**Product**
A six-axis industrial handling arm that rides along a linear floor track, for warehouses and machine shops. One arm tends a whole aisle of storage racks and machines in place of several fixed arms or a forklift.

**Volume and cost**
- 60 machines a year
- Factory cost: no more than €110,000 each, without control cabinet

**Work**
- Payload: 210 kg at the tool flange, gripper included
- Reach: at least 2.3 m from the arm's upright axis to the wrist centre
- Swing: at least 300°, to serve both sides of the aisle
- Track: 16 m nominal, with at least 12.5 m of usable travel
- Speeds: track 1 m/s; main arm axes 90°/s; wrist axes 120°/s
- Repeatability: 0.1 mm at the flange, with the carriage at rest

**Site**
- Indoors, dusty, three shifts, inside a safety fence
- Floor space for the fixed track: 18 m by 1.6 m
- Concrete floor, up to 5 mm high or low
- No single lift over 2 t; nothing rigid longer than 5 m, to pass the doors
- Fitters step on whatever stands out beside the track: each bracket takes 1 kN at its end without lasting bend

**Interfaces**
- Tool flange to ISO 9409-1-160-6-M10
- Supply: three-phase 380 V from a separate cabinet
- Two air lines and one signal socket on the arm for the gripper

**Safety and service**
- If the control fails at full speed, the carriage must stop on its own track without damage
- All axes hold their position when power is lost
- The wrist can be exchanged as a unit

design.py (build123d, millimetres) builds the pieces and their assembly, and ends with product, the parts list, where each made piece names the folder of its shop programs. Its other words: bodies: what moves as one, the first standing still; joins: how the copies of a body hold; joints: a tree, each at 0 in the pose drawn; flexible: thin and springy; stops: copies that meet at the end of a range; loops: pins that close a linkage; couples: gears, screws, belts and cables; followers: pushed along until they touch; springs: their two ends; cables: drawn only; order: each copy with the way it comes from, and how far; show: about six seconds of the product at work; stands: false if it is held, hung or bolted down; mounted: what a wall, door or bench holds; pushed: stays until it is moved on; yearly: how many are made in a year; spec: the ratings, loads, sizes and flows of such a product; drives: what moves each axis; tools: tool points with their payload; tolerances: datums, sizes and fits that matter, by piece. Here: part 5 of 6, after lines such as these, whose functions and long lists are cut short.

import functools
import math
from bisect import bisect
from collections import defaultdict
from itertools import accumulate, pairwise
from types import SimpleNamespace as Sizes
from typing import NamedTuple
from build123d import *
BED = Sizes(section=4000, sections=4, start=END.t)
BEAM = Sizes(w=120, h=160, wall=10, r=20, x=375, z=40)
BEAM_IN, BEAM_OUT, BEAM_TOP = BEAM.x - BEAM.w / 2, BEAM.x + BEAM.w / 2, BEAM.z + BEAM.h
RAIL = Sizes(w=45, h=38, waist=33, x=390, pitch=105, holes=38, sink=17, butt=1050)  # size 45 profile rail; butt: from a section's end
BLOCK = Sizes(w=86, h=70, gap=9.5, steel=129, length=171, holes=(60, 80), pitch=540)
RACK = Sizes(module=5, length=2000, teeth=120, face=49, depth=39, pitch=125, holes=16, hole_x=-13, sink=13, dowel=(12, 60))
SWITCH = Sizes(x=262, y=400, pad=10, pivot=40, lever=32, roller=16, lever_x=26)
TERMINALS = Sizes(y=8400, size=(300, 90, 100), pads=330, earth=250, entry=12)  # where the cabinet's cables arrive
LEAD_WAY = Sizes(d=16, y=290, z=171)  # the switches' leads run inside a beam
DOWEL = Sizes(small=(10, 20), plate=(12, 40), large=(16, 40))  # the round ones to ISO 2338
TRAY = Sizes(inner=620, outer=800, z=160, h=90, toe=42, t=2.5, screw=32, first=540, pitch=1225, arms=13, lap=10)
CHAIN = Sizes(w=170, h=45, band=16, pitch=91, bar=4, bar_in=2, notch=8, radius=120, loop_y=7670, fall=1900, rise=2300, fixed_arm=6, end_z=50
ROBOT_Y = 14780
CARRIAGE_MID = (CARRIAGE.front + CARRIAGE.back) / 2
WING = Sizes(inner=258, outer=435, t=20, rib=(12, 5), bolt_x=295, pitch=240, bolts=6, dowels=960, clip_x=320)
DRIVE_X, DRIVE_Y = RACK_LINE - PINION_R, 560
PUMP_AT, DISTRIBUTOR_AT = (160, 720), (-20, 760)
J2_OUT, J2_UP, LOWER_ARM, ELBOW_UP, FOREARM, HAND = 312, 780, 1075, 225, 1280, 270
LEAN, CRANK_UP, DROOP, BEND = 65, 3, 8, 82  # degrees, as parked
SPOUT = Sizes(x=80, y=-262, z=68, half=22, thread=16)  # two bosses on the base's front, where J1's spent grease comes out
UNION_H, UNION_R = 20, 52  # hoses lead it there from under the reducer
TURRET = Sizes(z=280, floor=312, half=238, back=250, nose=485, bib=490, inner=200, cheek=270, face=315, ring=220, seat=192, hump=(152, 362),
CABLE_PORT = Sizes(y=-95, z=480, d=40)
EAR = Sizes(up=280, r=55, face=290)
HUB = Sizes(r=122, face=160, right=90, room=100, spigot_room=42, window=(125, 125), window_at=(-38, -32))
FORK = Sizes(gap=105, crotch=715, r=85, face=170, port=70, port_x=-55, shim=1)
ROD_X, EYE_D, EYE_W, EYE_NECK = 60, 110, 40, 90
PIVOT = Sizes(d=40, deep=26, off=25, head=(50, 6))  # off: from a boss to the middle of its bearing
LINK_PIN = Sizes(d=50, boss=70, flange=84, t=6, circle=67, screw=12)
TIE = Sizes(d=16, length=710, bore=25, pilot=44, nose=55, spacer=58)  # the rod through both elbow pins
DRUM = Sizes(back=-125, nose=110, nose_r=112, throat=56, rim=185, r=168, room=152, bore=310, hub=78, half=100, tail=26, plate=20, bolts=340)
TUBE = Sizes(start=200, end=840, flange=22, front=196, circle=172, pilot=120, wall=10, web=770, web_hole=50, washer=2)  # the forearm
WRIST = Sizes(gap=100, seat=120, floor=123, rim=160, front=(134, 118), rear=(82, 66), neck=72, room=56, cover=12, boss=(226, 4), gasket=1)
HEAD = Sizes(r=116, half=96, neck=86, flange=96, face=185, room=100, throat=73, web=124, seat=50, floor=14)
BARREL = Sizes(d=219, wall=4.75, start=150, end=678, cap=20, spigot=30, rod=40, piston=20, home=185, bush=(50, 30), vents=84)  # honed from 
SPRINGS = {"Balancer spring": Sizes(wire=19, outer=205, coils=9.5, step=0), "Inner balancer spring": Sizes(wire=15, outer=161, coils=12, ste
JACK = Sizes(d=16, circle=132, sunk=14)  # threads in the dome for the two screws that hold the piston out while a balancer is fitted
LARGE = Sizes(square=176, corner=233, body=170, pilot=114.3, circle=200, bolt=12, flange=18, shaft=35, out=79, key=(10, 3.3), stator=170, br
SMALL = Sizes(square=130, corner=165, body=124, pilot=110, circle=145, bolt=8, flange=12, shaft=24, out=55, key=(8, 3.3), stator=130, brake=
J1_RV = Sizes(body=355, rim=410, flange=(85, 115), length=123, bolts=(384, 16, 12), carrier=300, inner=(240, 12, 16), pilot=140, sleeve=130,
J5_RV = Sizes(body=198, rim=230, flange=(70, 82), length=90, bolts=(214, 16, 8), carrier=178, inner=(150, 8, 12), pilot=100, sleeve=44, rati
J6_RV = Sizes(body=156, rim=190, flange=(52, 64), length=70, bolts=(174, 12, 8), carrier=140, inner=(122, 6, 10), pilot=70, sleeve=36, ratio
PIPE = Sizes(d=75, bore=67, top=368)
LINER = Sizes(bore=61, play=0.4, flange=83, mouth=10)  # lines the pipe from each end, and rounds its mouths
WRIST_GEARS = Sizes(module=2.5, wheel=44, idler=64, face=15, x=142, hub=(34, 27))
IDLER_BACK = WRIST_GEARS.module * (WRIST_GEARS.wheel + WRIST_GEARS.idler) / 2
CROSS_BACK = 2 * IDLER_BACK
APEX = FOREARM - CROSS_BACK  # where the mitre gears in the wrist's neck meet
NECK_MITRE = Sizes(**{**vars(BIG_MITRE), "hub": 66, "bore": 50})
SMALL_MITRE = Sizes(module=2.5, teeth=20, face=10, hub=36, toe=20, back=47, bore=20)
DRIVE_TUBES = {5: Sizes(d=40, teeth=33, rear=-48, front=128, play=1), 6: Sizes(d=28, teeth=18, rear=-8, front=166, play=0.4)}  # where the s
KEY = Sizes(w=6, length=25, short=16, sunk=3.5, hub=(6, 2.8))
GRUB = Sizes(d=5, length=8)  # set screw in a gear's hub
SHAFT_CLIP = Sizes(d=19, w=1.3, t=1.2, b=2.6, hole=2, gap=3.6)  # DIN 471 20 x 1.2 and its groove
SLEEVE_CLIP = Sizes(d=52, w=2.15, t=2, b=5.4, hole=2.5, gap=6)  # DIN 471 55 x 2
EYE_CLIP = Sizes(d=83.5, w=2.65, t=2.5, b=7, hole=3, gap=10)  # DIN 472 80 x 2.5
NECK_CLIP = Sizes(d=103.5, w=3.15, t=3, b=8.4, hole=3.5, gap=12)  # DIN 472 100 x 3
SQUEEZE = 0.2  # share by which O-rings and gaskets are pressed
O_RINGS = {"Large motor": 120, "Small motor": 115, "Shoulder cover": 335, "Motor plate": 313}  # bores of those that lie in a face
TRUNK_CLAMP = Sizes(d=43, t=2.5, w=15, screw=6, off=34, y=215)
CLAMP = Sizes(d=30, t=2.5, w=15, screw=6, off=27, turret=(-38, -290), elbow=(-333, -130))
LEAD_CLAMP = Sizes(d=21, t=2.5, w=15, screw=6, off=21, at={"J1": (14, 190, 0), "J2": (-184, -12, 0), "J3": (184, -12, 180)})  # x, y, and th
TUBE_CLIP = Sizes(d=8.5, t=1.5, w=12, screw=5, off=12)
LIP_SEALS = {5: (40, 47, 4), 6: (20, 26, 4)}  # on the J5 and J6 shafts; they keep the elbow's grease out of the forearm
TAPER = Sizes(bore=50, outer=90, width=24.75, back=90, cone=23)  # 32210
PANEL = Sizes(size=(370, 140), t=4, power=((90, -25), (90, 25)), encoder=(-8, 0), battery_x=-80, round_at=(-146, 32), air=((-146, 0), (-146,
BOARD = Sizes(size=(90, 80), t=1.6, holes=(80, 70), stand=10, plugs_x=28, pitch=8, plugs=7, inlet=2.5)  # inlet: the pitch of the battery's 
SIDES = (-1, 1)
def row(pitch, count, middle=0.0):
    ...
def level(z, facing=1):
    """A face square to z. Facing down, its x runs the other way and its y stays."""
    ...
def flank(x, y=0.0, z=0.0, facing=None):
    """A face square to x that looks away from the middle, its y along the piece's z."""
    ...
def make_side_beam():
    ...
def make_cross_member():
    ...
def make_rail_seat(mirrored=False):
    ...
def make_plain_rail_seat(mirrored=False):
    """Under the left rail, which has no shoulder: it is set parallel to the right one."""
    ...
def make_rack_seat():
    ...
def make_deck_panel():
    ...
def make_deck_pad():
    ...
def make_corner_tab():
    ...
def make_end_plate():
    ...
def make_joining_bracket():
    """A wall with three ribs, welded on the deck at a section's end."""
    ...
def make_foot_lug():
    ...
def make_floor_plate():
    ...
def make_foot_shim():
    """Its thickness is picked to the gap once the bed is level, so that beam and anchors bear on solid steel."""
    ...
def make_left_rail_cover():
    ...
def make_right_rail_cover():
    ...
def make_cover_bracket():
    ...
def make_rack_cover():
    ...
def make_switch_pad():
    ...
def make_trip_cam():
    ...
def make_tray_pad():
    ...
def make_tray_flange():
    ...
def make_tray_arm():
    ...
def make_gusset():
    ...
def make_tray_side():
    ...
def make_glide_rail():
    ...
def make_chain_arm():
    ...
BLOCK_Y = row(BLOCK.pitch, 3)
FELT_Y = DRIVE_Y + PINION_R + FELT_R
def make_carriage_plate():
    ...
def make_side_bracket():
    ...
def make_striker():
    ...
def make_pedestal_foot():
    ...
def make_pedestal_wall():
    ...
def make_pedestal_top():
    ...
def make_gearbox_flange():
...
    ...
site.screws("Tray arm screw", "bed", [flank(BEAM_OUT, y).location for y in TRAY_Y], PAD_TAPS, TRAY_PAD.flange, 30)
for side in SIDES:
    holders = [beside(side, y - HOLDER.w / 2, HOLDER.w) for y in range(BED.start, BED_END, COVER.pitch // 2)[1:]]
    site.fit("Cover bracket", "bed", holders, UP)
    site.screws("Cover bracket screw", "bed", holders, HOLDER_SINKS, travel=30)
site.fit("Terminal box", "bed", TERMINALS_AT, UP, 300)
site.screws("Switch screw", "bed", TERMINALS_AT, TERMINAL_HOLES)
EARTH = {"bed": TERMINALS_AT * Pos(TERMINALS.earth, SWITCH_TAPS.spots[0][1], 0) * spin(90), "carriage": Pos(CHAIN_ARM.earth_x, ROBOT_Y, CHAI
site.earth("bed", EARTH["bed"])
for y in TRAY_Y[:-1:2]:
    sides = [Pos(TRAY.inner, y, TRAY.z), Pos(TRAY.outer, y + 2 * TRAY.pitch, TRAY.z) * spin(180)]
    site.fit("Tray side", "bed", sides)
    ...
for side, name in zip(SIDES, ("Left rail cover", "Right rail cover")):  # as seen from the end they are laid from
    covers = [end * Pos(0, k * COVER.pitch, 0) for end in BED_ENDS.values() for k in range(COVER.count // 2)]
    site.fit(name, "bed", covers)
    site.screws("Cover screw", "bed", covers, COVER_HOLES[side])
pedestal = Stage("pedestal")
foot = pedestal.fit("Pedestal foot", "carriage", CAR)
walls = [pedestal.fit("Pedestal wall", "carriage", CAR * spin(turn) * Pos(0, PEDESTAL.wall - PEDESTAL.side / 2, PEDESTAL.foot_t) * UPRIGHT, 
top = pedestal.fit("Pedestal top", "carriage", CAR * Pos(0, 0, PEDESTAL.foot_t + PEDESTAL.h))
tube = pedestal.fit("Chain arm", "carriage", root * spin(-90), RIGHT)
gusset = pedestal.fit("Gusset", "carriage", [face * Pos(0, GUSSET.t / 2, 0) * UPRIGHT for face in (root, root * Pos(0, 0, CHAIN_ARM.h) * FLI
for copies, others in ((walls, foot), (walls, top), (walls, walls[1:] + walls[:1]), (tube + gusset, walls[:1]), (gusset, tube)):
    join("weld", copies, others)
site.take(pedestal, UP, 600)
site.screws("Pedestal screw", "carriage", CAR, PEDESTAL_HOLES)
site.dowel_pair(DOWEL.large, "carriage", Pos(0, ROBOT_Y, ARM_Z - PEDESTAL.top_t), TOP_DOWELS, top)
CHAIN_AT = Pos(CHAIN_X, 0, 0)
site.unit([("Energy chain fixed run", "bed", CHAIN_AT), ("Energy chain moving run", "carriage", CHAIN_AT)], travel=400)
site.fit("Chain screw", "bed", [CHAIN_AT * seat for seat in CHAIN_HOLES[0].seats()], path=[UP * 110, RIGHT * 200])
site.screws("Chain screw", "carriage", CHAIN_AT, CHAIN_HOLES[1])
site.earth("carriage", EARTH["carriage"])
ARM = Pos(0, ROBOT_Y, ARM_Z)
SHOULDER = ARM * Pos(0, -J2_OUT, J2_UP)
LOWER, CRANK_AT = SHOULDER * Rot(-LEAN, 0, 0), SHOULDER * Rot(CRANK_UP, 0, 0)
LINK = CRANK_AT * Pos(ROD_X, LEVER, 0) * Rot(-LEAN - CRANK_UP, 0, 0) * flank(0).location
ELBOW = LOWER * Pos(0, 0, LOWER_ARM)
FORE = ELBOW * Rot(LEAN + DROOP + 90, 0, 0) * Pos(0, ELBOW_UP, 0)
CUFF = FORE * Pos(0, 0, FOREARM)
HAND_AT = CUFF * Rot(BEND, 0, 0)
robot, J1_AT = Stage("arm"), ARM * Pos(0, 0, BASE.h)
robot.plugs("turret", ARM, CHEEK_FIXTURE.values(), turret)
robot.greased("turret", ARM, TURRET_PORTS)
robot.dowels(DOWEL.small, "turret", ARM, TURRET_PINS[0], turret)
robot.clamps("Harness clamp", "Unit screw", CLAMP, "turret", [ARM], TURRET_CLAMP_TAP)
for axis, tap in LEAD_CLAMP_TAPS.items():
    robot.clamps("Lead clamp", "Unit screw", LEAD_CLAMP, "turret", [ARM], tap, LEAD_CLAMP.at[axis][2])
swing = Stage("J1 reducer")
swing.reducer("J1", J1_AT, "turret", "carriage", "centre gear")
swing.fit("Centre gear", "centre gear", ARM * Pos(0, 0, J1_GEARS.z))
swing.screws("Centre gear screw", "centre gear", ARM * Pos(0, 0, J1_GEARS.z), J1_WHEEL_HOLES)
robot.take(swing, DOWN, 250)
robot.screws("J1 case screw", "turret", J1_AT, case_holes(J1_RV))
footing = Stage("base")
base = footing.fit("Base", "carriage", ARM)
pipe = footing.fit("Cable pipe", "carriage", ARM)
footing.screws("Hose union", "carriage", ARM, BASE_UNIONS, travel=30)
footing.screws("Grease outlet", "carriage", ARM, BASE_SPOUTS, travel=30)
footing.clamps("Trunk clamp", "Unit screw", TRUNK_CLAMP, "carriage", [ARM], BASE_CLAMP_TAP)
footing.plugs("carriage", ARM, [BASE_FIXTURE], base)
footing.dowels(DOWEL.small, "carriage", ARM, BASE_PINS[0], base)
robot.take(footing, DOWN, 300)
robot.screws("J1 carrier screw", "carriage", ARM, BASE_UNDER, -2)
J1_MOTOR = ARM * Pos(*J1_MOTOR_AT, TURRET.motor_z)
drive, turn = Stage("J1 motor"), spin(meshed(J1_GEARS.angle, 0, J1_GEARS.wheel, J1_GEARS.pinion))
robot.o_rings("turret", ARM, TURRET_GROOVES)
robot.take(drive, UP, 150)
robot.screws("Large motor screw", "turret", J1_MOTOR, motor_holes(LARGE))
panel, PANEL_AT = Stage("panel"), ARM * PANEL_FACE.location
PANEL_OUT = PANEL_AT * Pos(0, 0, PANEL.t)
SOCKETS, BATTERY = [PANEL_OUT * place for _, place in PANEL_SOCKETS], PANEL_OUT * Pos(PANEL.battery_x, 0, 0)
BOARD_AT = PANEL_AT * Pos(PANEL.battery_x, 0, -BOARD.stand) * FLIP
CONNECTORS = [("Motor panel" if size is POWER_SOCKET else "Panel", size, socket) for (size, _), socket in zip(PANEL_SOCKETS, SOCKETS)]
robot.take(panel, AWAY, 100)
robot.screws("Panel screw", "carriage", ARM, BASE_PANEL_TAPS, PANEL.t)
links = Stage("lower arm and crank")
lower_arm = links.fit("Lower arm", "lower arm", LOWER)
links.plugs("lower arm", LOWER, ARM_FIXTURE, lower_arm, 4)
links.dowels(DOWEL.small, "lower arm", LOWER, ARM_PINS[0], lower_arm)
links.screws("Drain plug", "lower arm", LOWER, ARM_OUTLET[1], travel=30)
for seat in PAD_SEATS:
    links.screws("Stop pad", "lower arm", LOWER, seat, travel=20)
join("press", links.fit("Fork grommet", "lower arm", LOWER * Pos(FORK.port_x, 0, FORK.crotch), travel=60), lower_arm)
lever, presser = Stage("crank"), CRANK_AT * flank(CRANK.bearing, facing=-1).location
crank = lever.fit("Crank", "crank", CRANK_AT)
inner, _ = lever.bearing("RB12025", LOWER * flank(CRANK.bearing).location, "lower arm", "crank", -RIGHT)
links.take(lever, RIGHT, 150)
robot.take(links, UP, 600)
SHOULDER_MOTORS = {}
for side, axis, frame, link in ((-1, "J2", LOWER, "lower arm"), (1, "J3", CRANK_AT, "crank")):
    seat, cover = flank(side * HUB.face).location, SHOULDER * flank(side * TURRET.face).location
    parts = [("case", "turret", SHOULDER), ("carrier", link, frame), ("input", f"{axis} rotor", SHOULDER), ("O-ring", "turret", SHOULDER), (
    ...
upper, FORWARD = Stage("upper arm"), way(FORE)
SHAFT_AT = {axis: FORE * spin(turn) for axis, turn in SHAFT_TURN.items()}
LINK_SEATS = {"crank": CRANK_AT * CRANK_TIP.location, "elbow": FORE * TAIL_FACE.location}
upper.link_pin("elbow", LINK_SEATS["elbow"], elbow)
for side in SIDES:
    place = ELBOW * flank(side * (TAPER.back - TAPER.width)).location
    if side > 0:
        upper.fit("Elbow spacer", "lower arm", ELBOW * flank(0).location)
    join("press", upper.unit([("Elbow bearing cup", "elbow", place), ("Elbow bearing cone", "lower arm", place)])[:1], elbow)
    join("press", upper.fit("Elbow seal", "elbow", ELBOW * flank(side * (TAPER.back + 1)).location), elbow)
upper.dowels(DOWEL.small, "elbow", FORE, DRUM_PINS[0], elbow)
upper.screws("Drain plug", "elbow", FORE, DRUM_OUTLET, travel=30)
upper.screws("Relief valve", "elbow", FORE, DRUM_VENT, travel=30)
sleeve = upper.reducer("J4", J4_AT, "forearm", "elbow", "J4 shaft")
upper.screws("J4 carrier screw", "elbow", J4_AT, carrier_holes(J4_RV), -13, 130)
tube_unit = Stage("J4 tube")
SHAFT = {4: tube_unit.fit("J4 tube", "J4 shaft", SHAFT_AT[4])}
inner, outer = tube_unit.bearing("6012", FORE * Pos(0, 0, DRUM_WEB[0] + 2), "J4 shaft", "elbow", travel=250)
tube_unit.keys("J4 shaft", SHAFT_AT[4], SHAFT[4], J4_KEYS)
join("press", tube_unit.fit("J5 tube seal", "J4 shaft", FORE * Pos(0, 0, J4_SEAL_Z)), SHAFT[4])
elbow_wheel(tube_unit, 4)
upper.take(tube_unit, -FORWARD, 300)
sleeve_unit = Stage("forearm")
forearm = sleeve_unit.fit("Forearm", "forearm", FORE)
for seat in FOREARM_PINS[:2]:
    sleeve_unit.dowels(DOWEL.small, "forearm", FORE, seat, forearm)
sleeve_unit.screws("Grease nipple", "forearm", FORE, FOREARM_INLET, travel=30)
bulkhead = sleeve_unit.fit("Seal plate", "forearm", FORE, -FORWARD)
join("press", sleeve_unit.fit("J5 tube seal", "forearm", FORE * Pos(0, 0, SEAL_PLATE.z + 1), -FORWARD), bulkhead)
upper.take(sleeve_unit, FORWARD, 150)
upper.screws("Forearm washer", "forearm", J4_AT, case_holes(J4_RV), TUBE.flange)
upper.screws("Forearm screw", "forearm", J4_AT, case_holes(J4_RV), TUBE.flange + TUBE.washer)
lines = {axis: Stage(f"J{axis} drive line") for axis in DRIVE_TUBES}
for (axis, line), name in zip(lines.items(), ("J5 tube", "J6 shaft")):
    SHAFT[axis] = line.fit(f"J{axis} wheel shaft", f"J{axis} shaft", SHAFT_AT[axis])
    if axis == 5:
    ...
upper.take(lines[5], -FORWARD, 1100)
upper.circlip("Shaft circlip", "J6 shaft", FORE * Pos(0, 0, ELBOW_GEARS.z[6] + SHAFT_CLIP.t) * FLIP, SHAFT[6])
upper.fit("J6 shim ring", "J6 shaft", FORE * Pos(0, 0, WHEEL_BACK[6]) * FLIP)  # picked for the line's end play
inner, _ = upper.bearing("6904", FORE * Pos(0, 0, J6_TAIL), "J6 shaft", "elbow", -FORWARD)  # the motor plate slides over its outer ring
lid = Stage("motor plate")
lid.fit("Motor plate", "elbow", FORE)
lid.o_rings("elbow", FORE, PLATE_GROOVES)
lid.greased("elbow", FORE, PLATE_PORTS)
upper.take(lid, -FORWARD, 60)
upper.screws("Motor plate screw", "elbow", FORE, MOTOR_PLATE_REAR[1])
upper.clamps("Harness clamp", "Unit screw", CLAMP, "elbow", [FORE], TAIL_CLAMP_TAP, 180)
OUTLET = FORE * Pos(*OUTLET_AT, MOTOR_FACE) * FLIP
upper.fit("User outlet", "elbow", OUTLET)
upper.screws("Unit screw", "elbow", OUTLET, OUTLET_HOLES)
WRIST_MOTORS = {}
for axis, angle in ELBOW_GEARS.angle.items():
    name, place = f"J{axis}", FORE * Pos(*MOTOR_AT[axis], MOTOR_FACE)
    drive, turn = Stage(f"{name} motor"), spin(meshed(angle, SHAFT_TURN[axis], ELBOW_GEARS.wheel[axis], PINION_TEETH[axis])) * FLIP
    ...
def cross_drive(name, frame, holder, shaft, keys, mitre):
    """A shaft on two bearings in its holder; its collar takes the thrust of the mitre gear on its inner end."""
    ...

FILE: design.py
def wrist_wheel(stage, body, frame, shaft):
    join("press", stage.fit("Wrist wheel", body, frame * Pos(0, 0, GEAR_END) * spin(90) * FLIP, way(frame)), shaft)


wrist, spindle_unit, head_unit, shafts = Stage("wrist"), Stage("J6 input"), Stage("wrist head"), Stage("wrist shafts")
housing = wrist.fit("Wrist housing", "forearm", CUFF)
wrist.plugs("forearm", CUFF, [WRIST_FIXTURE], housing)
wrist.greased("forearm", CUFF, NECK_PORTS)
NECK_AT = {axis: SHAFT_AT[axis] * Pos(0, 0, APEX) * FLIP for axis in DRIVE_TUBES}
core = Stage("J6 neck unit")
spindle = core.fit("J6 neck shaft", "J6 shaft", NECK_AT[6])
core.circlip("Shaft circlip", "J6 shaft", NECK_AT[6] * Pos(0, 0, INNER_SEAT[0]) * FLIP, spindle)
inner, core_ring = core.bearing("6904", NECK_AT[6] * Pos(0, 0, INNER_SEAT[0]), "J6 shaft", "J5 shaft")
join("press", inner, spindle)
core.circlip("Shaft circlip", "J6 shaft", NECK_AT[6] * Pos(0, 0, INNER_SEAT[1]), spindle, 150)
core.keys("J6 shaft", NECK_AT[6], spindle, NECK_KEYS[6])
core.gear("J6 driving mitre gear", "J6 shaft", NECK_AT[6], mitre_tap(SMALL_MITRE), spindle, FORWARD)
sleeve = shafts.fit("J5 neck shaft", "J5 shaft", NECK_AT[5])
inner, _ = shafts.bearing("3211", NECK_AT[5] * Pos(0, 0, NECK_COLLAR), "J5 shaft", "forearm")
shafts.circlip("Sleeve circlip", "J5 shaft", NECK_AT[5] * Pos(0, 0, SLEEVE_GROOVE[1]), sleeve, 80)
_, cup = shafts.bearing("HK2016", FORE * Pos(0, 0, APEX - NEEDLE_END), "J6 shaft", "J5 shaft")
join("press", inner + cup, sleeve)
shafts.keys("J5 shaft", NECK_AT[5], sleeve, NECK_KEYS[5])
shafts.gear("J5 driving mitre gear", "J5 shaft", NECK_AT[5], mitre_tap(NECK_MITRE), sleeve, FORWARD)
shafts.take(core, FORWARD, 200)
join("glue", core_ring, sleeve)
wrist.take(shafts, -FORWARD, 250)
wrist.circlip("Neck circlip", "forearm", CUFF * Pos(0, 0, NECK_BACK) * FLIP, housing, 150)
frame = HAND_AT * spin(BEND + 180 / SMALL_MITRE.teeth)
spindle = spindle_unit.fit("J6 input shaft", "J6 input", frame)
inner, _ = spindle_unit.bearing("6305", HAND_AT * Pos(0, 0, HEAD.web - 17), "J6 input", "head", -way(frame))
spindle_unit.keys("J6 input", frame, spindle, J6_INPUT_KEYS)
join("press", inner, spindle)
spindle_unit.gear("J6 driven mitre gear", "J6 input", frame, mitre_tap(SMALL_MITRE), spindle, -way(frame))
head = head_unit.fit("Wrist head", "head", HAND_AT)
head_unit.greased("head", HAND_AT, HEAD_PORTS)
head_unit.screws("Drain plug", "head", HAND_AT, HEAD_OUTLET[1], travel=30)
head_unit.dowels(DOWEL.small, "head", HAND_AT, HEAD_PINS[0], head)
head_unit.take(spindle_unit, way(frame), 220)
J6_AT = HAND_AT * level(J6_FACE, -1).location
join("press", head_unit.reducer("J6", J6_AT, "head", "flange", "J6 input", way(frame), 180 - BEND - 180 / SMALL_MITRE.teeth), spindle)
head_unit.screws("Wrist case screw", "head", J6_AT, case_holes(J6_RV))
head_unit.screws("Drain plug", "flange", J6_AT, J6_OUTLET, travel=30)
wrist.take(head_unit, FORWARD, 300)
J5_AT, J5_OUT = CUFF * flank(-HEAD.seat).location, HAND_AT * flank(-HEAD.seat).location
parts = [("case", "forearm", J5_AT), ("carrier", "head", J5_OUT), ("input", "J5 wheel", J5_AT * spin(90)), ("O-ring", "forearm", J5_AT), ("face O-ring", "head", J5_OUT)]
CHEEKS = {side: CUFF * flank(0, facing=side).location for side in SIDES}
unit = Stage("J5 reducer")
stubs = {-1: unit.unit([(f"J5 reducer {part}", body, place) for part, body, place in parts])[2:3]}
wrist_wheel(unit, "J5 wheel", CHEEKS[-1], stubs[-1])  # an anvil backs the input through the carrier's bore
wrist.take(unit, -RIGHT, 150)
wrist.screws("Wrist case screw", "forearm", J5_AT, case_holes(J5_RV))
wrist.screws("J5 carrier screw", "head", J5_OUT, carrier_holes(J5_RV), -13, 130)
unit, stubs[1] = cross_drive("J6 wheel", CHEEKS[1], "Trunnion", "Long cross shaft", LONG_KEYS, "J6 driving mitre gear")
wrist_wheel(unit, "J6 wheel", CHEEKS[1], stubs[1])
trunnion_ring, head_ring = unit.bearing("6014", CUFF * flank(HEAD.half - 20).location, "forearm", "head", -RIGHT)
unit.fit("Trunnion O-ring", "forearm", CHEEKS[1] * Pos(0, 0, TRUNNION_GROOVE[1] + TRUNNION_GROOVE[2] / 2), -RIGHT)
wrist.take(unit, RIGHT, 200)
join("press", trunnion_ring, ["Trunnion-1"])
join("glue", head_ring, head)

wrist.screws("Wrist case screw", "forearm", CHEEKS[1], TRUNNION_HOLES)
for side, axis, shaft, keys, mitre, cover in ((-1, "J5", "Short cross shaft", SHORT_KEYS, "J5 driven mitre gear", "J5 cover"), (1, "J6", "Long cross shaft", LONG_KEYS, "J6 driven mitre gear", "J6 cover")):
    cheek, gears = CHEEKS[side], Pos(0, 0, WRIST_GEARS.x) * spin(90)
    rear, middle = cheek * Pos(0, -CROSS_BACK, 0), cheek * Pos(0, -IDLER_BACK, 0)
    unit, spindle = cross_drive(f"{axis} cross shaft", rear, "Bearing cartridge", shaft, keys, mitre)
    wrist.take(unit, RIGHT * side, 200)
    wrist.screws("Cartridge screw", "forearm", rear, CARTRIDGE_HOLES)
    pin = wrist.fit("Idler pin", "forearm", middle)
    join("press", pin, housing)
    idler = Stage(f"{axis} idler unit")
    wheel = idler.fit("Wrist idler", f"{axis} idler", middle * gears * spin(180 / WRIST_GEARS.idler))
    _, outer = idler.bearing("6004", middle * Pos(0, 0, IDLER_SEAT[0]), "forearm", f"{axis} idler", RIGHT * -side)
    join("press", outer, wheel)  # the inner ring stands still, and slides on between the pin's collar and its circlip
    wrist.take(idler, RIGHT * side, 60)
    wrist_wheel(wrist, f"{axis} cross shaft", rear, spindle)
    for body, place, shaft in (("forearm", middle * Pos(0, 0, IDLER_SEAT[1]), pin), (f"{axis} cross shaft", rear * Pos(0, 0, GEAR_END), spindle), (f"{axis} wheel", cheek * Pos(0, 0, GEAR_END), stubs[side])):
        wrist.circlip("Shaft circlip", body, place, shaft)
    wrist.fit("Wrist gasket", "forearm", cheek * Pos(0, 0, WRIST.rim))
    lid = cheek * Pos(0, 0, WRIST.rim + WRIST.gasket * (1 - SQUEEZE))
    wrist.fit(cover, "forearm", lid)
    wrist.screws("Wrist cover screw", "forearm", lid, WRIST_COVER_HOLES, -4)
    wrist.greased("forearm", lid, WRIST_PORTS)
hand = Stage("tool flange")
hand.dowels(DOWEL.small, "flange", HAND_AT, TOOL_PINS[0], hand.fit("Tool flange", "flange", HAND_AT))
wrist.take(hand, way(HAND_AT), 150)
wrist.screws("Tool flange screw", "flange", HAND_AT, TOOL_HOLES[0], -11)
upper.fit("Forearm O-ring", "forearm", FORE * Pos(0, 0, TUBE.end - 6))
upper.take(wrist, FORWARD, 150)
for piece, under in (("Forearm washer", TUBE.flange), ("Forearm screw", TUBE.flange + TUBE.washer)):
    upper.halves(piece, "forearm", [FORE * seat * FLIP for seat in FOREARM_FRONT[1].seats(-under)], FORWARD * -50, RIGHT * 250)
robot.take(upper, UP, 400)
for k, side in enumerate(SIDES, 1):
    pin = ELBOW * flank(0, facing=side).location
    robot.fit("Elbow shim", "lower arm", pin * Pos(0, 0, FORK.face))
    join("press", [f"Elbow bearing cone-{k}"], robot.fit("Elbow pin", "lower arm", pin))
    robot.screws("Elbow pin screw", "lower arm", pin, ELBOW_PIN_HOLES[0])


# ---- Link rod and balancers ----
def pivot_bearing(stage, frame, eye, body, other):
    stage.bearing("22208", frame * Pos(0, 0, -EYE_HALF), other, body)
    stage.circlip("Eye circlip", body, frame * Pos(0, 0, EYE_HALF), eye)


link = Stage("link rod")
rod = link.fit("Link rod", "link rod", LINK)
for other, y in (("crank", 0), ("elbow", LOWER_ARM)):
    pivot_bearing(link, LINK * Pos(0, y, 0), rod, "link rod", other)
robot.take(link, path=[RIGHT * 45, way(LOWER, 0, 1, 1) * 150], turn={"at": LINK_SEATS["elbow"].position, "axis": RIGHT, "angle": 8})  # onto the elbow's pin, and up beside the crank
robot.link_pin("crank", LINK_SEATS["crank"], crank)  # chilled in liquid nitrogen, it slides in
for body, seat in LINK_SEATS.items():
    robot.fit("Link pin washer", body, seat, travel=30)
    robot.fit("Link pin screw", body, seat * Pos(0, 0, PIVOT_TOP + PIVOT.head[1]), travel=40)
BALANCERS = {name: SHOULDER * Pos(side * (EAR.face + PIVOT.off), 0, EAR.up) * Rot(-BALANCER_LEAN, 0, 0) for side, name in zip(SIDES, ("left", "right"))}
PISTON_Z = BARREL.home + BALANCER_OUT
for side, (name, frame) in zip(SIDES, BALANCERS.items()):
    barrel, piston = f"{name} barrel", f"{name} piston"
    balancer, plunger = Stage(f"{name} balancer"), Stage(f"{name} plunger")
    shell = balancer.fit("Balancer barrel", barrel, frame)
    cap = balancer.fit("Balancer cap", barrel, frame)
    join("weld", cap, shell)
    join("press", balancer.fit("Rod bush", barrel, frame * Pos(0, 0, BUSH_Z)), cap)
    join("press", balancer.fit("Rod wiper", barrel, frame * Pos(0, 0, BARREL.end + BARREL.cap) * FLIP, way(frame)), cap)
    for piece, spring in SPRINGS.items():
        balancer.fit(piece, barrel, frame * Pos(0, 0, BARREL.end - SPRING_FITTED + spring.step), -way(frame), 600)
    disc = plunger.fit("Balancer piston", piston, frame * Pos(0, 0, PISTON_Z))
    join("snap", plunger.fit("Guide band", piston, frame * Pos(0, 0, PISTON_Z), -way(frame), 40), disc)
    plunger.fit("Balancer rod", piston, frame * Pos(0, 0, PISTON_Z + BARREL.piston))
    plunger.fit("Piston screw", piston, frame * Pos(0, 0, PISTON_Z) * FLIP)
    balancer.take(plunger, -way(frame), 800)
    balancer.fit("Balancer dome", barrel, frame, -way(frame))
    for hole in BARREL_HOLES:
        balancer.screws("Barrel screw", barrel, frame, hole)
    seats = {"turret": SHOULDER * flank(side * EAR.face, 0, EAR.up).location, "lower arm": ELBOW * flank(side * EAR.face).location}
    for body, other, end in ((barrel, "turret", frame), (piston, "lower arm", frame * Pos(0, 0, BALANCER_SPAN) * FLIP)):
        balancer.fit("Eye stud", body, end * Pos(0, 0, EYE_NECK + 33), -way(end))
        place = end * flank(0, facing=side).location
        pivot_bearing(balancer, place, balancer.fit("Balancer eye", body, place, -way(end)), body, other)
        balancer.fit("Pivot spacer", other, seats[other], -way(seats[other]))
    robot.take(balancer, RIGHT * side, 300)  # two M16 x 450 jack screws in the dome, 4.3 kN each, have pushed the piston out until the pins slide in free
    robot.pivot(seats["turret"], "turret")
    robot.fit("Pivot pin", "lower arm", seats["lower arm"], travel=70)
tie, nuts = Stage("tie rod"), [ELBOW * flank(side * (EAR.face + PIVOT_TOP + PIVOT.head[1])).location for side in SIDES]
tie.fit("Tie rod", "lower arm", ELBOW * flank(TIE.length / 2).location)
tie.fit("Tie rod nut", "lower arm", nuts[0], travel=40)
robot.take(tie, -RIGHT, 800)
robot.fit("Tie rod nut", "lower arm", nuts[1], travel=40)  # to 60 kN, ten times what the balancers spread the fork with
for name, frame in BALANCERS.items():  # the jack screws are backed out, and go in again before a pin is drawn
    robot.screws("Jack plug", f"{name} barrel", frame, DOME_JACKS, -JACK.sunk, 40)

# ---- The arm goes on the pedestal and is plugged in ----
site.take(robot, UP, 400)
site.halves("Base screw", "carriage", [ARM * seat for seat in BASE_TOP[1].seats(-2)], UP * 170, RIGHT * 700)
for name, size, socket in reversed(CONNECTORS):
    site.fit(f"{name} plug", "carriage", socket, path=[AWAY * 30, RIGHT * 400])
    site.screws("Socket screw", "carriage", socket, socket_holes(size)[2])
plug_in("track", LARGE, TRACK_MOTOR_AT, "carriage", -90, 180)
plug_in("J1", LARGE, J1_MOTOR * spin(90), "turret", -90, -65)
plug_in("J2", LARGE, SHOULDER_MOTORS["J2"], "turret", -125, -165)
plug_in("J3", LARGE, SHOULDER_MOTORS["J3"], "turret", -55, -55)
for axis, place in WRIST_MOTORS.items():
    plug_in(axis, SMALL, place, "elbow", 90, 90)


# ======== Cables and hoses ========

CABLES = []
OIL_TUBE, EARTH_WIRE = "white plastic", "green plastic"


def station(body, frame, at, heading, across=RIGHT):
    """A place on a harness."""
    return body, point(frame, *at), way(frame, *heading), way(frame, *across)


def lane(stations, u=0.0, v=0.0):
    return [[body, at + across * u + across.cross(heading) * v, heading] for body, at, heading, across in stations]


def via(body, frame, *places):
    return lane([station(body, frame, at, heading) for at, heading in places])


def out_of(body, frame, port):
    face, _, height = port
    return via(body, frame * face.location, ((0, 0, height), UP))


def into(body, frame, port):
    return [[body, at, -heading] for body, at, heading in out_of(body, frame, port)]


def cable(d, *runs, finish="black rubber"):
    CABLES.append({"d": d, "finish": finish, "through": [place for run in runs for place in run]})


# ---- From the terminal box through the chain to the carriage ----
def chain_stations():
    line, count = chain_line(), round(chain_line().length / CHAIN.pitch)
    links = [((a + b) / 2, b - a) for a, b in pairwise(line.position_at(k / count) for k in range(count + 1))]
    lying = (CHAIN.loop_y + CHAIN.fall + 4 * CHAIN.pitch, ROBOT_Y - CHAIN.rise - 4 * CHAIN.pitch)
    links = [(at, to) for at, to in links[2:8] + links[8:-2:3] + links[-1:] if not lying[0] < at.X < lying[1]]
    return [station("bed" if at.X < lying[0] else "carriage", CHAIN_AT, (0, at.X, at.Y), (0, to.X, to.Y)) for at, to in links]


FEED = [
    station("bed", TERMINALS_AT, (0, 0, TERMINALS.size[2] + TERMINALS.entry), UP),
    station("bed", CHAIN_AT, (0, TERMINALS.y - 200, 120), NEAR),
    station("bed", CHAIN_AT, (0, CHAIN_FIXED_Y + 80, TRAY.z + TRAY.t + CHAIN.h / 2), NEAR),
    *chain_stations(),
    station("carriage", CHAIN_AT, (0, ROBOT_Y + 60, CHAIN.end_z + CHAIN.h / 2), AWAY),
]
BEHIND = [station("carriage", CAR, (x, 330, 205), -RIGHT, AWAY) for x in (480, 280)]
GLAND = SOCKET.h + SOCKET.hood + SOCKET.gland


def into_hood(socket, y, out=0.0, aside=20):
    """From behind the pedestal up to a gland; out: how much further the lead swings, to pass those below it."""
    frame = Pos(point(socket, 0, y, GLAND) - PANEL_OUT.position) * PANEL_OUT
    return via("carriage", frame, ((aside, 190 + out, 10), UP), ((aside, 95 + out / 2, 105 + out / 2), NEAR), ((0, 0, 0), DOWN))


for socket, d, v, out in zip(SOCKETS, (14, 10), row(15, 2), (70, 0)):  # a lead for each motor; none over 14, for the chain bends them to 8 diameters
    for u, y in zip(row(15, 3, -22), POWER_SOCKET.glands):
        cable(d, lane(FEED + BEHIND, u, -v), into_hood(socket, -y, out))
cable(14, lane(FEED + BEHIND, 8, -7.5), into_hood(SOCKETS[2], ENCODER_SOCKET.glands[0], 70, 50))  # all seven encoders, past the track motor's plugs
cable(14, lane(FEED + BEHIND, 8, 7.5), PLUGS["track"][:1])
cable(7, via("carriage", SOCKETS[2], ((0, ENCODER_SOCKET.glands[1], GLAND), UP)), PLUGS["track"][1:])  # the track's goes on from the hood, with the battery's pair
cable(7, lane(FEED + BEHIND[:1], 38, -9), into("carriage", PUMP, PUMP_PORTS[0]))
LUG_MOUTH = ((LUG.end, 0, LUG.tube / 2 + 0.2), -RIGHT)
cable(5, lane(FEED, 38, 9), via("carriage", EARTH["carriage"], ((130, -75, 62), AWAY), LUG_MOUTH), finish=EARTH_WIRE)
cable(5, out_of("bed", TERMINALS_AT, TERMINAL_PORTS[2]), via("bed", EARTH["bed"], ((50, 70, 150), NEAR), ((75, 0, 55), DOWN), LUG_MOUTH), finish=EARTH_WIRE)
BULKHEADS = [PANEL_OUT * Pos(spot) for spot in (PANEL.round_at, *PANEL.air)]
for d, place, union, out in zip((7, 8, 8), ((20, 9), (20, -9), (29, -9)), BULKHEADS, (52, 66, 80)):
    cable(d, lane(FEED + BEHIND, *place), via("carriage", union, ((0, out - 18, out), NEAR), ((0, 0, 18), DOWN)))

# ---- Limit switches, inside the right beam ----
for toward, pad in zip((1, -1), SWITCHES.values()):
    y, down_y = pad.position.Y - toward * (SWITCH.y - BED.start - LEAD_WAY.y), SECTION_Y[2] + LEAD_WAY.y - toward * 3
    cable(6, via("bed", pad, ((0, -20 * toward, 32), NEAR * toward)), via("bed", Pos(),
        ((BEAM_IN - 6, y, LEAD_WAY.z), RIGHT), ((BEAM_IN + 16, y, LEAD_WAY.z), RIGHT), ((BEAM.x, y + toward * 70, 140), (0, toward, -0.3)),
        ((BEAM.x, y + toward * 400, 90), AWAY * toward), ((BEAM.x, down_y - toward * 35, 90), AWAY * toward), ((BEAM.x, down_y, 55), DOWN), ((BEAM.x, down_y, 35), DOWN),
        ((BEAM.x + 25, down_y, 10), RIGHT), ((BEAM_OUT + 10, down_y, 10), RIGHT), ((BEAM_OUT + 65, down_y, 75), UP)))

# ---- Oil: pump, distributor, felt pinion and guide blocks ----
cable(4, out_of("carriage", PUMP, PUMP_PORTS[1]), via("carriage", DISTRIBUTOR, ((34, 0, 24), -RIGHT)), finish=OIL_TUBE)
cable(4, via("carriage", DISTRIBUTOR, ((-26, 0, 36), UP)), via("carriage", CAR, ((DRIVE_X + 26, FELT_Y + 46, 80), (-1, -1.8, 0)), ((DRIVE_X, FELT_Y, 12), DOWN)), finish=OIL_TUBE)
OIL_PORT, OIL_Z = BLOCK.length / 2 + 10, WING.t + TUBE_CLIP.t + TUBE_CLIP.d / 2
for side in SIDES:
    x, blocks = side * RAIL.x, [CARRIAGE_MID + y for y in BLOCK_Y]
    for block, toward, shift, off in zip(blocks, (-1, -1, 1), (0, -2, 2), row(5, 3)):
        y = block - toward * BLOCK.pitch / 2 + shift
        cable(4, via("carriage", DISTRIBUTOR, ((side * (16 - 2 * off), 12, 14), AWAY)), via("carriage", CAR,
            ((DISTRIBUTOR_AT[0] + side * (40 - off), 796 + off, 14), RIGHT * side), ((side * 205, 796 + off, 14), RIGHT * side), ((side * (249 + off), 754, 20), NEAR),
            ((side * (249 + off), y + 45, OIL_Z), NEAR), ((side * 292, y, OIL_Z), RIGHT * side), ((x - side * 14, y, OIL_Z), RIGHT * side), ((x, y, OIL_Z - 14), DOWN), ((x, y, 0), DOWN),
            ((x, y + toward * 16, -16), AWAY * toward), ((x, block - toward * OIL_PORT, -16), AWAY * toward)), finish=OIL_TUBE)

# ---- The arm's harness: from the panel up the pipe in J1 ----
PIN_SPOTS = dict(zip(("J3", "J1", "J2", "J4", "J5", "J6"), [(k, y) for k in range(2) for y in row(1, 3)]))
POWER_PINS = {axis: SOCKETS[k] * Pos(0, 36 * y, -SOCKET.insert) for axis, (k, y) in PIN_SPOTS.items()}
SIGNAL_PINS = {axis: SOCKETS[2] * Pos(row(16, 2)[k], 20 * y, -SOCKET.insert) for axis, (k, y) in PIN_SPOTS.items()}
# Each lead's diameter, its lane in the trunk and its lane in its branch
LEADS = {
    "J1": [(14, (0, -14), (-3.5, 0)), (7, (0, -3.5), (7, 0))],
    "J2": [(14, (-12, -7.5), (-3.5, 0)), (7, (-17.5, 1.5), (7, 0))],
    "J3": [(14, (12, -7.5), (3.5, 0)), (7, (17.5, 1.5), (-7, 0))],
    "J4": [(10, (13.5, 9), (9.5, -1.5)), (7, (-3, 2.5), (-3, -3))],
    "J5": [(10, (5.5, 15), (6, 7.5)), (7, (-10, 3), (-7, -9))],
    "J6": [(10, (5.5, 3), (3, -9)), (7, (-1, 10), (-1.5, 4))],
    "user": [(7, (-2.5, 17.5), (-2.5, 11)), (8, (-9.5, 14.5), (-9, 5.5)), (8, (-15, 8.5), (-10.5, -2.5))],
}


def clamped(body, frame, size, tap, turn, heading):
    """Both ends of the clamp that is screwed to this tap; heading: 1 or -1 along the frame's y."""
    x, y, z = point(tap.seats()[0] * spin(turn), -size.off, 0, size.d / 2 + size.t)
    return [station(body, frame, (x, y + heading * step, z), AWAY * heading) for step in row(size.w + 4, 2)]


# The trunk is clamped behind the panel and hangs in a slack loop under the lined pipe; each branch is clamped to the turret.
# Between the clamps the torsion-rated leads are free for 700 to 890, so J1's 185 degrees twist them by 265 a metre at most.
TRUNK = [
    *clamped("carriage", ARM, TRUNK_CLAMP, BASE_CLAMP_TAP, 0, -1),
    *[station("carriage", ARM, at, heading) for at, heading in (((0, 72, 48), NEAR), ((0, 0, BASE_ROOF - LINER.mouth), UP))],
    station("turret", ARM, (0, 0, PIPE.top), UP),
]
# The shoulder motors' leads keep low behind the pipe and follow the cheeks to their ports, outside the sweep of crank and link rod.
BRANCHES = {"J1": [station("turret", ARM, (10, 80, 440), AWAY), *clamped("turret", ARM, LEAD_CLAMP, LEAD_CLAMP_TAPS["J1"], 0, 1), station("turret", ARM, (-40, 275, 440), (-1, 0, 1), AWAY)]}
for side, axis in zip(SIDES, ("J2", "J3")):
    BRANCHES[axis] = [
        station("turret", ARM, (side * 112, 62 + side * 12, 432), RIGHT * side, AWAY * side),
        *clamped("turret", ARM, LEAD_CLAMP, LEAD_CLAMP_TAPS[axis], LEAD_CLAMP.at[axis][2], -1),
        *[station("turret", ARM, (side * x, CABLE_PORT.y, CABLE_PORT.z), RIGHT * side, AWAY * side) for x in (TURRET.cheek - 22, TURRET.cheek + 2)],
    ]

# The wrist's branch loops round the shoulder, runs inside the lower arm and is clamped under the elbow.
# Both loops are at their longest as parked.
CLAMP_UP = CLAMP.d / 2 + CLAMP.t
WRIST_BRANCH = [
    station("turret", ARM, (-15, -100, 450), NEAR),
    *clamped("turret", ARM, CLAMP, TURRET_CLAMP_TAP, 0, -1),
    station("turret", ARM, (CLAMP.turret[0], -400, 440), (0, -0.2, 1)),
    *[station("lower arm", LOWER, (HUB.window_at[0], y, z), heading) for y, z, heading in ((-165, -140, (0, -0.9, 0.42)), (-194, -95, UP), (-144, -45, AWAY), (-55, -45, AWAY), (0, 10, UP))],
    *[station("lower arm", LOWER, (FORK.port_x, 0, FORK.crotch + z), UP) for z in (-90, 15)],
    *[station("elbow", FORE, (-DRUM.tail - CLAMP_UP, CLAMP.elbow[0], CLAMP.elbow[1] - z), DOWN) for z in row(CLAMP.w + 4, 2)],
    *[station("elbow", FORE, (FORK.port_x - 15, y, z), heading) for y, z, heading in ((-285, -345, (0, 0.3, -1)), (-190, -440, AWAY))],
]
STARTS = {**{axis: (POWER_PINS[axis], SIGNAL_PINS[axis]) for axis in PIN_SPOTS}, "user": [union * Pos(0, 0, -16) for union in BULKHEADS]}
ENDS = {**{axis: [[plug] for plug in PLUGS[axis]] for axis in PIN_SPOTS}, "user": [into("elbow", OUTLET * Pos(0, 0, 160), port) + into("elbow", OUTLET, port) for port in OUTLET_PORTS]}
for name, leads in LEADS.items():
    for (d, in_trunk, in_branch), start, end in zip(leads, STARTS[name], ENDS[name]):
        cable(d, via("carriage", start, ((0, 0, 0), DOWN)), lane(TRUNK, *in_trunk), lane(BRANCHES.get(name, WRIST_BRANCH), *in_branch), end)

# ---- J1's spent grease, from under the reducer to the base's front ----
for union, spout in zip(BASE_UNIONS.seats(UNION_H), BASE_SPOUTS.seats()):
    cable(8, via("carriage", ARM * union, ((0, 0, 0), UP)), via("carriage", ARM * spout, ((-spout.position.X / 2, -6, -165), UP), ((0, 0, -48), UP), ((0, 0, -SPOUT.thread), UP)), finish=OIL_TUBE)

# ---- Battery case to its board, and the board to each encoder's pins in the socket ----
for x in row(BOARD.inlet, 2):
    edge, under = BOARD.size[1] / 2, -BOARD.stand / 2
    cable(1.5, via("carriage", BATTERY, ((x, 0, 0), DOWN)), via("carriage", BOARD_AT,
        ((x, 9, under), AWAY), ((x, edge - 2, under), AWAY), ((x, edge + 5, 2), UP), ((x, edge / 2, 28), NEAR), ((x, 0, 12), DOWN), ((x, 0, BOARD.t), DOWN)))
for y in row(BOARD.pitch, BOARD.plugs):
    cable(3, via("carriage", BOARD_AT, ((BOARD.plugs_x, y, BOARD.t), UP), ((BOARD.plugs_x, y, 10), UP), ((BOARD.plugs_x + 21, y, 30), RIGHT)), via("carriage", SOCKETS[2], ((-14, -y, -SOCKET.insert), UP)))

def copies(name, piece):
    return [place * piece for place in AT[name]]


if __name__ == "__main__":
    assembly = Compound(children=[
        *copies("Side beam", make_side_beam()),  # Side beam
        *copies("Cross member", make_cross_member()),  # Cross member
        *copies("Rail seat", make_rail_seat()),  # Rail seat
        *copies("Mirrored rail seat", make_rail_seat(True)),  # Mirrored rail seat
        *copies("Plain rail seat", make_plain_rail_seat()),  # Plain rail seat
        *copies("Mirrored plain rail seat", make_plain_rail_seat(True)),  # Mirrored plain rail seat
        *copies("Rack seat", make_rack_seat()),  # Rack seat
        *copies("Deck panel", make_deck_panel()),  # Deck panel
        *copies("Deck pad", make_deck_pad()),  # Deck pad
        *copies("Joining bracket", make_joining_bracket()),  # Joining bracket
        *copies("Cover bracket", make_cover_bracket()),  # Cover bracket
        *copies("Switch pad", make_switch_pad()),  # Switch pad
        *copies("Tray pad", make_tray_pad()),  # Tray pad
        *copies("Tray flange", make_tray_flange()),  # Tray flange
        *copies("Tray arm", make_tray_arm()),  # Tray arm
        *copies("Gusset", make_gusset()),  # Gusset
        *copies("Chain arm", make_chain_arm()),  # Chain arm
        *copies("Pedestal foot", make_pedestal_foot()),  # Pedestal foot
        *copies("Pedestal wall", make_pedestal_wall()),  # Pedestal wall
        *copies("Pedestal top", make_pedestal_top()),  # Pedestal top
        *copies("Floor plate", make_floor_plate()),  # Floor plate
        *copies("Foot shim", make_foot_shim()),  # Foot shim
        *copies("Trip cam", make_trip_cam()),  # Trip cam
        *copies("Gearbox flange", make_gearbox_flange()),  # Gearbox flange
        *copies("Carriage plate", make_carriage_plate()),  # Carriage plate
        *copies("Side bracket", make_side_bracket()),  # Side bracket
        *copies("Striker", make_striker()),  # Striker
        *copies("Corner tab", make_corner_tab()),  # Corner tab
        *copies("End plate", make_end_plate()),  # End plate
        *copies("Foot lug", make_foot_lug()),  # Foot lug
        *copies("Left rail cover", make_left_rail_cover()),  # Left rail cover
        *copies("Right rail cover", make_right_rail_cover()),  # Right rail cover
        *copies("Rack cover", make_rack_cover()),  # Rack cover
        *copies("Tray side", make_tray_side()),  # Tray side
        *copies("Glide rail", make_glide_rail()),  # Glide rail
        *copies("Base", make_base()),  # Base
        *copies("Turret", make_turret()),  # Turret
        *copies("Lower arm", make_lower_arm()),  # Lower arm
        *copies("Crank", make_crank()),  # Crank
        *copies("Link rod", make_link_rod()),  # Link rod
        *copies("Elbow housing", make_elbow_housing()),  # Elbow housing
        *copies("Forearm", make_forearm()),  # Forearm
        *copies("Wrist housing", make_wrist_housing()),  # Wrist housing
        *copies("Wrist head", make_wrist_head()),  # Wrist head
        *copies("Cable pipe", make_cable_pipe()),  # Cable pipe
        *copies("Pipe liner", make_pipe_liner()),  # Pipe liner
        *copies("Connector panel", make_connector_panel()),  # Connector panel
        *copies("Battery board", make_battery_board()),  # Battery board
        *copies("Shoulder cover", make_shoulder_cover()),  # Shoulder cover
        *copies("Motor plate", make_motor_plate()),  # Motor plate
        *copies("Seal plate", make_seal_plate()),  # Seal plate
        *copies("J5 cover", make_wrist_cover()),  # J5 cover
        *copies("J6 cover", make_wrist_cover()),  # J6 cover
        *copies("Track pinion", make_track_pinion()),  # Track pinion
        *copies("Centre gear", make_centre_gear()),  # Centre gear
        *copies("J1 pinion", make_j1_pinion()),  # J1 pinion
        *copies("J4 pinion", make_j4_pinion()),  # J4 pinion
        *copies("J5 pinion", make_j5_pinion()),  # J5 pinion
        *copies("J6 pinion", make_j6_pinion()),  # J6 pinion
        *copies("J4 wheel", make_j4_wheel()),  # J4 wheel
        *copies("J5 wheel", make_j5_wheel()),  # J5 wheel
        *copies("J6 wheel", make_j6_wheel()),  # J6 wheel
        *copies("Wrist idler", make_wrist_idler()),  # Wrist idler
        *copies("Wrist wheel", make_wrist_wheel()),  # Wrist wheel
        *copies("J4 tube", make_j4_tube()),  # J4 tube
        *copies("J5 tube", make_drive_tube(5)),  # J5 tube
        *copies("J6 shaft", make_drive_tube(6)),  # J6 shaft
        *copies("J5 wheel shaft", make_wheel_shaft(5)),  # J5 wheel shaft
        *copies("J6 wheel shaft", make_wheel_shaft(6)),  # J6 wheel shaft
        *copies("J5 neck shaft", make_neck_shaft(5)),  # J5 neck shaft
        *copies("J6 neck shaft", make_neck_shaft(6)),  # J6 neck shaft
        *copies("Short cross shaft", make_short_cross_shaft()),  # Short cross shaft
        *copies("Long cross shaft", make_long_cross_shaft()),  # Long cross shaft
        *copies("J6 input shaft", make_j6_input_shaft()),  # J6 input shaft
        *copies("Idler pin", make_idler_pin()),  # Idler pin
        *copies("Link pin", make_link_pin()),  # Link pin
        *copies("Link pin washer", make_link_pin_washer()),  # Link pin washer
        *copies("Pivot pin", make_pivot_pin()),  # Pivot pin
        *copies("Pivot spacer", make_pivot_spacer()),  # Pivot spacer
        *copies("Elbow pin", make_elbow_pin()),  # Elbow pin
        *copies("Elbow spacer", make_elbow_spacer()),  # Elbow spacer
        *copies("Presser ring", make_presser_ring()),  # Presser ring
        *copies("Trunnion", make_trunnion()),  # Trunnion
        *copies("Bearing cartridge", make_bearing_cartridge()),  # Bearing cartridge
        *copies("Tool flange", make_tool_flange()),  # Tool flange
        *copies("Gear spacer", make_gear_spacer()),  # Gear spacer
        *copies("Elbow shim", make_elbow_shim()),  # Elbow shim
        *copies("Wrist gasket", make_wrist_gasket()),  # Wrist gasket
        *copies("Balancer barrel", make_balancer_barrel()),  # Balancer barrel
        *copies("Balancer cap", make_balancer_cap()),  # Balancer cap
        *copies("Balancer dome", make_balancer_dome()),  # Balancer dome
        *copies("Balancer piston", make_balancer_piston()),  # Balancer piston
        *copies("Balancer rod", make_balancer_rod()),  # Balancer rod
        *copies("Balancer eye", make_balancer_eye()),  # Balancer eye
        *copies("Balancer spring", make_balancer_spring("Balancer spring")),  # Balancer spring
        *copies("Inner balancer spring", make_balancer_spring("Inner balancer spring")),  # Inner balancer spring
        *copies("Rail screw", make_cap_screw(12, 35)),  # Rail screw
        *copies("Rack screw", make_cap_screw(12, 50)),  # Rack screw
        *copies("Pinion screw", make_cap_screw(16, 25)),  # Pinion screw
        *copies("Earth screw", make_cap_screw(5, 8)),  # Earth screw
        *copies("Switch screw", make_cap_screw(5, 12)),  # Switch screw
        *copies("Joining bolt", make_cap_screw(12, 45)),  # Joining bolt
        *copies("Side bracket screw", make_cap_screw(16, 45)),  # Side bracket screw
        *copies("Block screw", make_cap_screw(10, 35)),  # Block screw
        *copies("Gearbox screw", make_cap_screw(10, 25)),  # Gearbox screw
        *copies("Gearbox flange screw", make_cap_screw(12, 40)),  # Gearbox flange screw
        *copies("Large motor screw", make_cap_screw(12, 35)),  # Large motor screw
        *copies("Unit screw", make_cap_screw(6, 16)),  # Unit screw
        *copies("Tray arm screw", make_cap_screw(8, 16)),  # Tray arm screw
        *copies("Pedestal screw", make_cap_screw(20, 55)),  # Pedestal screw
        *copies("Chain screw", make_button_screw(5, 12)),  # Chain screw
        *copies("Centre gear screw", make_cap_screw(8, 40)),  # Centre gear screw
        *copies("J1 case screw", make_cap_screw(12, 50)),  # J1 case screw
        *copies("J1 carrier screw", make_cap_screw(16, 55)),  # J1 carrier screw
        *copies("Socket screw", make_cap_screw(4, 8)),  # Socket screw
        *copies("Board screw", make_cap_screw(3, 6)),  # Board screw
        *copies("Shoulder case screw", make_cap_screw(12, 55)),  # Shoulder case screw
        *copies("Shoulder carrier screw", make_cap_screw(16, 140)),  # Shoulder carrier screw
        *copies("Shoulder cover screw", make_cap_screw(10, 30)),  # Shoulder cover screw
        *copies("J4 carrier screw", make_cap_screw(12, 110)),  # J4 carrier screw
        *copies("Forearm screw", make_cap_screw(10, 45)),  # Forearm screw
        *copies("Wrist case screw", make_cap_screw(8, 30)),  # Wrist case screw
        *copies("J5 carrier screw", make_cap_screw(12, 100)),  # J5 carrier screw
        *copies("Cartridge screw", make_cap_screw(5, 20)),  # Cartridge screw
        *copies("Wrist cover screw", make_cap_screw(6, 20)),  # Wrist cover screw
        *copies("Tool flange screw", make_cap_screw(10, 25)),  # Tool flange screw
        *copies("Motor plate screw", make_cap_screw(10, 35)),  # Motor plate screw
        *copies("Small motor screw", make_cap_screw(8, 25)),  # Small motor screw
        *copies("Elbow pin screw", make_cap_screw(10, 35)),  # Elbow pin screw
        *copies("Pivot screw", make_cap_screw(16, 90)),  # Pivot screw
        *copies("Link pin screw", make_cap_screw(LINK_PIN.screw, 25)),  # Link pin screw
        *copies("Piston screw", make_cap_screw(20, 50)),  # Piston screw
        *copies("Base screw", make_cap_screw(20, 65)),  # Base screw
        *copies("Bed bolt", make_cap_screw(16, 65)),  # Bed bolt
        *copies("Cover screw", make_button_screw(5, 8)),  # Cover screw
        *copies("Glide rail screw", make_button_screw(5, 12)),  # Glide rail screw
        *copies("Panel screw", make_button_screw(6, 12)),  # Panel screw
        *copies("Barrel screw", make_button_screw(10, 20)),  # Barrel screw
        *copies("Cam screw", make_sunk_screw(6, 25)),  # Cam screw
        *copies("Link flange screw", make_sunk_screw(6, 16)),  # Link flange screw
        *copies("Presser screw", make_sunk_screw(6, 25)),  # Presser screw
        *copies("Cover bracket screw", make_sunk_screw(6, 16)),  # Cover bracket screw
        *copies("Buffer screw", make_sunk_screw(20, 45)),  # Buffer screw
        *copies("Levelling screw", make_levelling_screw()),  # Levelling screw
        *copies("Levelling nut", make_nut(20, 30, 18)),  # Levelling nut
        *copies("Bed nut", make_nut(16, 24, 14.8)),  # Bed nut
        *copies("Joining nut", make_nut(12, 18, 10.8)),  # Joining nut
        *copies("Bulkhead nut", make_nut(16, 22, 5)),  # Bulkhead nut
        *copies("Eye stud", make_stud(20, 60)),  # Eye stud
        *copies("Tie rod", make_stud(TIE.d, TIE.length)),  # Tie rod
        *copies("Tie rod nut", make_nut(16, 24, 14.8)),  # Tie rod nut
        *copies("Dowel 10x20", make_diamond_dowel(*DOWEL.small)),  # Dowel 10x20
        *copies("Dowel 12x40", make_dowel(*DOWEL.plate)),  # Dowel 12x40
        *copies("Dowel 12x60", make_dowel(*RACK.dowel)),  # Dowel 12x60
        *copies("Dowel 16x40", make_dowel(*DOWEL.large)),  # Dowel 16x40
        *copies("Diamond dowel 12x40", make_diamond_dowel(*DOWEL.plate)),  # Diamond dowel 12x40
        *copies("Diamond dowel 16x40", make_diamond_dowel(*DOWEL.large)),  # Diamond dowel 16x40
        *copies("Anchor", make_anchor()),  # Anchor
        *copies("Grease nipple", make_grease_nipple_nipple()),  # Grease nipple
        *copies("Relief valve", make_relief_valve()),  # Relief valve
        *copies("Hose union", make_hose_union()),  # Hose union
        *copies("Grease outlet", make_grease_outlet()),  # Grease outlet
        *copies("Standoff", make_standoff()),  # Standoff
        *copies("Parallel key", make_parallel_key_key(KEY.length)),  # Parallel key
        *copies("Short parallel key", make_parallel_key_key(KEY.short)),  # Short parallel key
        *copies("Eye circlip", make_circlip(EYE_CLIP, -1)),  # Eye circlip
        *copies("Neck circlip", make_circlip(NECK_CLIP, -1)),  # Neck circlip
        *copies("Shaft circlip", make_circlip(SHAFT_CLIP, 1)),  # Shaft circlip
        *copies("Sleeve circlip", make_circlip(SLEEVE_CLIP, 1)),  # Sleeve circlip
        *copies("Hub screw", make_set_screw(GRUB.d, GRUB.length)),  # Hub screw
        *copies("Drain plug", make_set_screw(10, 10)),  # Drain plug
        *copies("Jack plug", make_set_screw(JACK.d, 16)),  # Jack plug
        *copies("Gearbox flange washer", make_washer(13, 24, 2.5)),  # Gearbox flange washer
        *copies("Forearm washer", make_washer(10.5, 20, TUBE.washer)),  # Forearm washer
        *copies("Pinion washer", make_washer(17, 50, 3)),  # Pinion washer
        *copies("J5 shim ring", make_washer(35.1, 40, 2)),  # J5 shim ring
        *copies("J6 shim ring", make_washer(20.06, 28, 1)),  # J6 shim ring
        *copies("Sealing plug", make_sealing_plug()),  # Sealing plug
        *copies("Earth lug", make_earth_lug()),  # Earth lug
        *copies("Harness clamp", make_clamp(CLAMP)),  # Harness clamp
        *copies("Trunk clamp", make_clamp(TRUNK_CLAMP)),  # Trunk clamp
        *copies("Lead clamp", make_clamp(LEAD_CLAMP)),  # Lead clamp
        *copies("Oil tube clip", make_clamp(TUBE_CLIP)),  # Oil tube clip
        *copies("Beam grommet", make_grommet(LEAD_WAY.d, 12.4, BEAM.wall, 2)),  # Beam grommet
        *copies("Cheek grommet", make_grommet(CABLE_PORT.d, LEAD_CLAMP.d, 20, 4)),  # Cheek grommet
        *copies("Fork grommet", make_grommet(FORK.port, CLAMP.d, 22, 0)),  # Fork grommet
        *copies("Large motor O-ring", make_o_ring(O_RINGS["Large motor"])),  # Large motor O-ring
        *copies("Small motor O-ring", make_o_ring(O_RINGS["Small motor"])),  # Small motor O-ring
        *copies("Shoulder cover O-ring", make_o_ring(O_RINGS["Shoulder cover"])),  # Shoulder cover O-ring
        *copies("Motor plate O-ring", make_o_ring(O_RINGS["Motor plate"])),  # Motor plate O-ring
        *copies("Trunnion O-ring", make_o_ring(TRUNNION_GROOVE[0])),  # Trunnion O-ring
        *copies("Forearm O-ring", make_o_ring(115, 2.5)),  # Forearm O-ring
        *copies("Bearing 6004 inner", make_bearing_ring("6004", False)),  # Bearing 6004 inner
        *copies("Bearing 6004 outer", make_bearing_ring("6004", True)),  # Bearing 6004 outer
        *copies("Bearing 6012 inner", make_bearing_ring("6012", False)),  # Bearing 6012 inner
        *copies("Bearing 6012 outer", make_bearing_ring("6012", True)),  # Bearing 6012 outer
        *copies("Bearing 6014 inner", make_bearing_ring("6014", False)),  # Bearing 6014 inner
        *copies("Bearing 6014 outer", make_bearing_ring("6014", True)),  # Bearing 6014 outer
        *copies("Bearing 6305 inner", make_bearing_ring("6305", False)),  # Bearing 6305 inner
        *copies("Bearing 6305 outer", make_bearing_ring("6305", True)),  # Bearing 6305 outer
        *copies("Bearing 6807 inner", make_bearing_ring("6807", False)),  # Bearing 6807 inner
        *copies("Bearing 6807 outer", make_bearing_ring("6807", True)),  # Bearing 6807 outer
        *copies("Bearing 3211 inner", make_bearing_ring("3211", False)),  # Bearing 3211 inner
        *copies("Bearing 3211 outer", make_bearing_ring("3211", True)),  # Bearing 3211 outer
        *copies("Bearing 6904 inner", make_bearing_ring("6904", False)),  # Bearing 6904 inner
        *copies("Bearing 6904 outer", make_bearing_ring("6904", True)),  # Bearing 6904 outer
        *copies("Bearing 22208 inner", make_bearing_ring("22208", False)),  # Bearing 22208 inner
        *copies("Bearing 22208 outer", make_bearing_ring("22208", True)),  # Bearing 22208 outer
        *copies("Bearing RB12025 inner", make_bearing_ring("RB12025", False)),  # Bearing RB12025 inner
        *copies("Bearing RB12025 outer", make_bearing_ring("RB12025", True)),  # Bearing RB12025 outer
        *copies("Bearing HK2016 inner", make_needle_bearing_needles()),  # Bearing HK2016 inner
        *copies("Bearing HK2016 outer", make_needle_bearing_cup()),  # Bearing HK2016 outer
        *copies("Elbow bearing cup", make_taper_roller_bearing_outer_ring()),  # Elbow bearing cup
        *copies("Elbow bearing cone", make_taper_roller_bearing_inner_ring()),  # Elbow bearing cone
        *copies("Pipe seal", make_shaft_seal(PIPE.d, 100, 10)),  # Pipe seal
        *copies("Elbow seal", make_shaft_seal(60, TAPER.outer, 8)),  # Elbow seal
        *copies("J5 tube seal", make_lip_seal(*LIP_SEALS[5])),  # J5 tube seal
        *copies("J6 shaft seal", make_lip_seal(*LIP_SEALS[6])),  # J6 shaft seal
        *copies("Rod bush", make_rod_bush()),  # Rod bush
        *copies("Rod wiper", make_lip_seal(BARREL.rod, BARREL.bush[0], 5)),  # Rod wiper
        *copies("Guide band", make_guide_band()),  # Guide band
        *copies("Large motor stator", make_motor_stator(LARGE)),  # Large motor stator
        *copies("Large motor rotor", make_motor_rotor(LARGE)),  # Large motor rotor
        *copies("Large motor brake", make_motor_brake(LARGE)),  # Large motor brake
        *copies("Large motor encoder", make_motor_encoder(LARGE)),  # Large motor encoder
        *copies("Small motor stator", make_motor_stator(SMALL)),  # Small motor stator
        *copies("Small motor rotor", make_motor_rotor(SMALL)),  # Small motor rotor
        *copies("Small motor brake", make_motor_brake(SMALL)),  # Small motor brake
        *copies("Small motor encoder", make_motor_encoder(SMALL)),  # Small motor encoder
        *copies("Power plug", make_angle_plug(POWER_PLUG)),  # Power plug
        *copies("Large power plug", make_angle_plug(LARGE_PLUG)),  # Large power plug
        *copies("Encoder plug", make_angle_plug(SIGNAL_PLUG)),  # Encoder plug
        *copies("J1 reducer case", make_reducer_case(J1_RV)),  # J1 reducer case
        *copies("J1 reducer carrier", make_reducer_carrier(J1_RV)),  # J1 reducer carrier
        *copies("J1 reducer input", make_reducer_input(J1_RV)),  # J1 reducer input
        *copies("J1 reducer O-ring", make_reducer_seal(J1_RV)),  # J1 reducer O-ring
        *copies("J1 reducer face O-ring", make_carrier_seal(J1_RV)),  # J1 reducer face O-ring
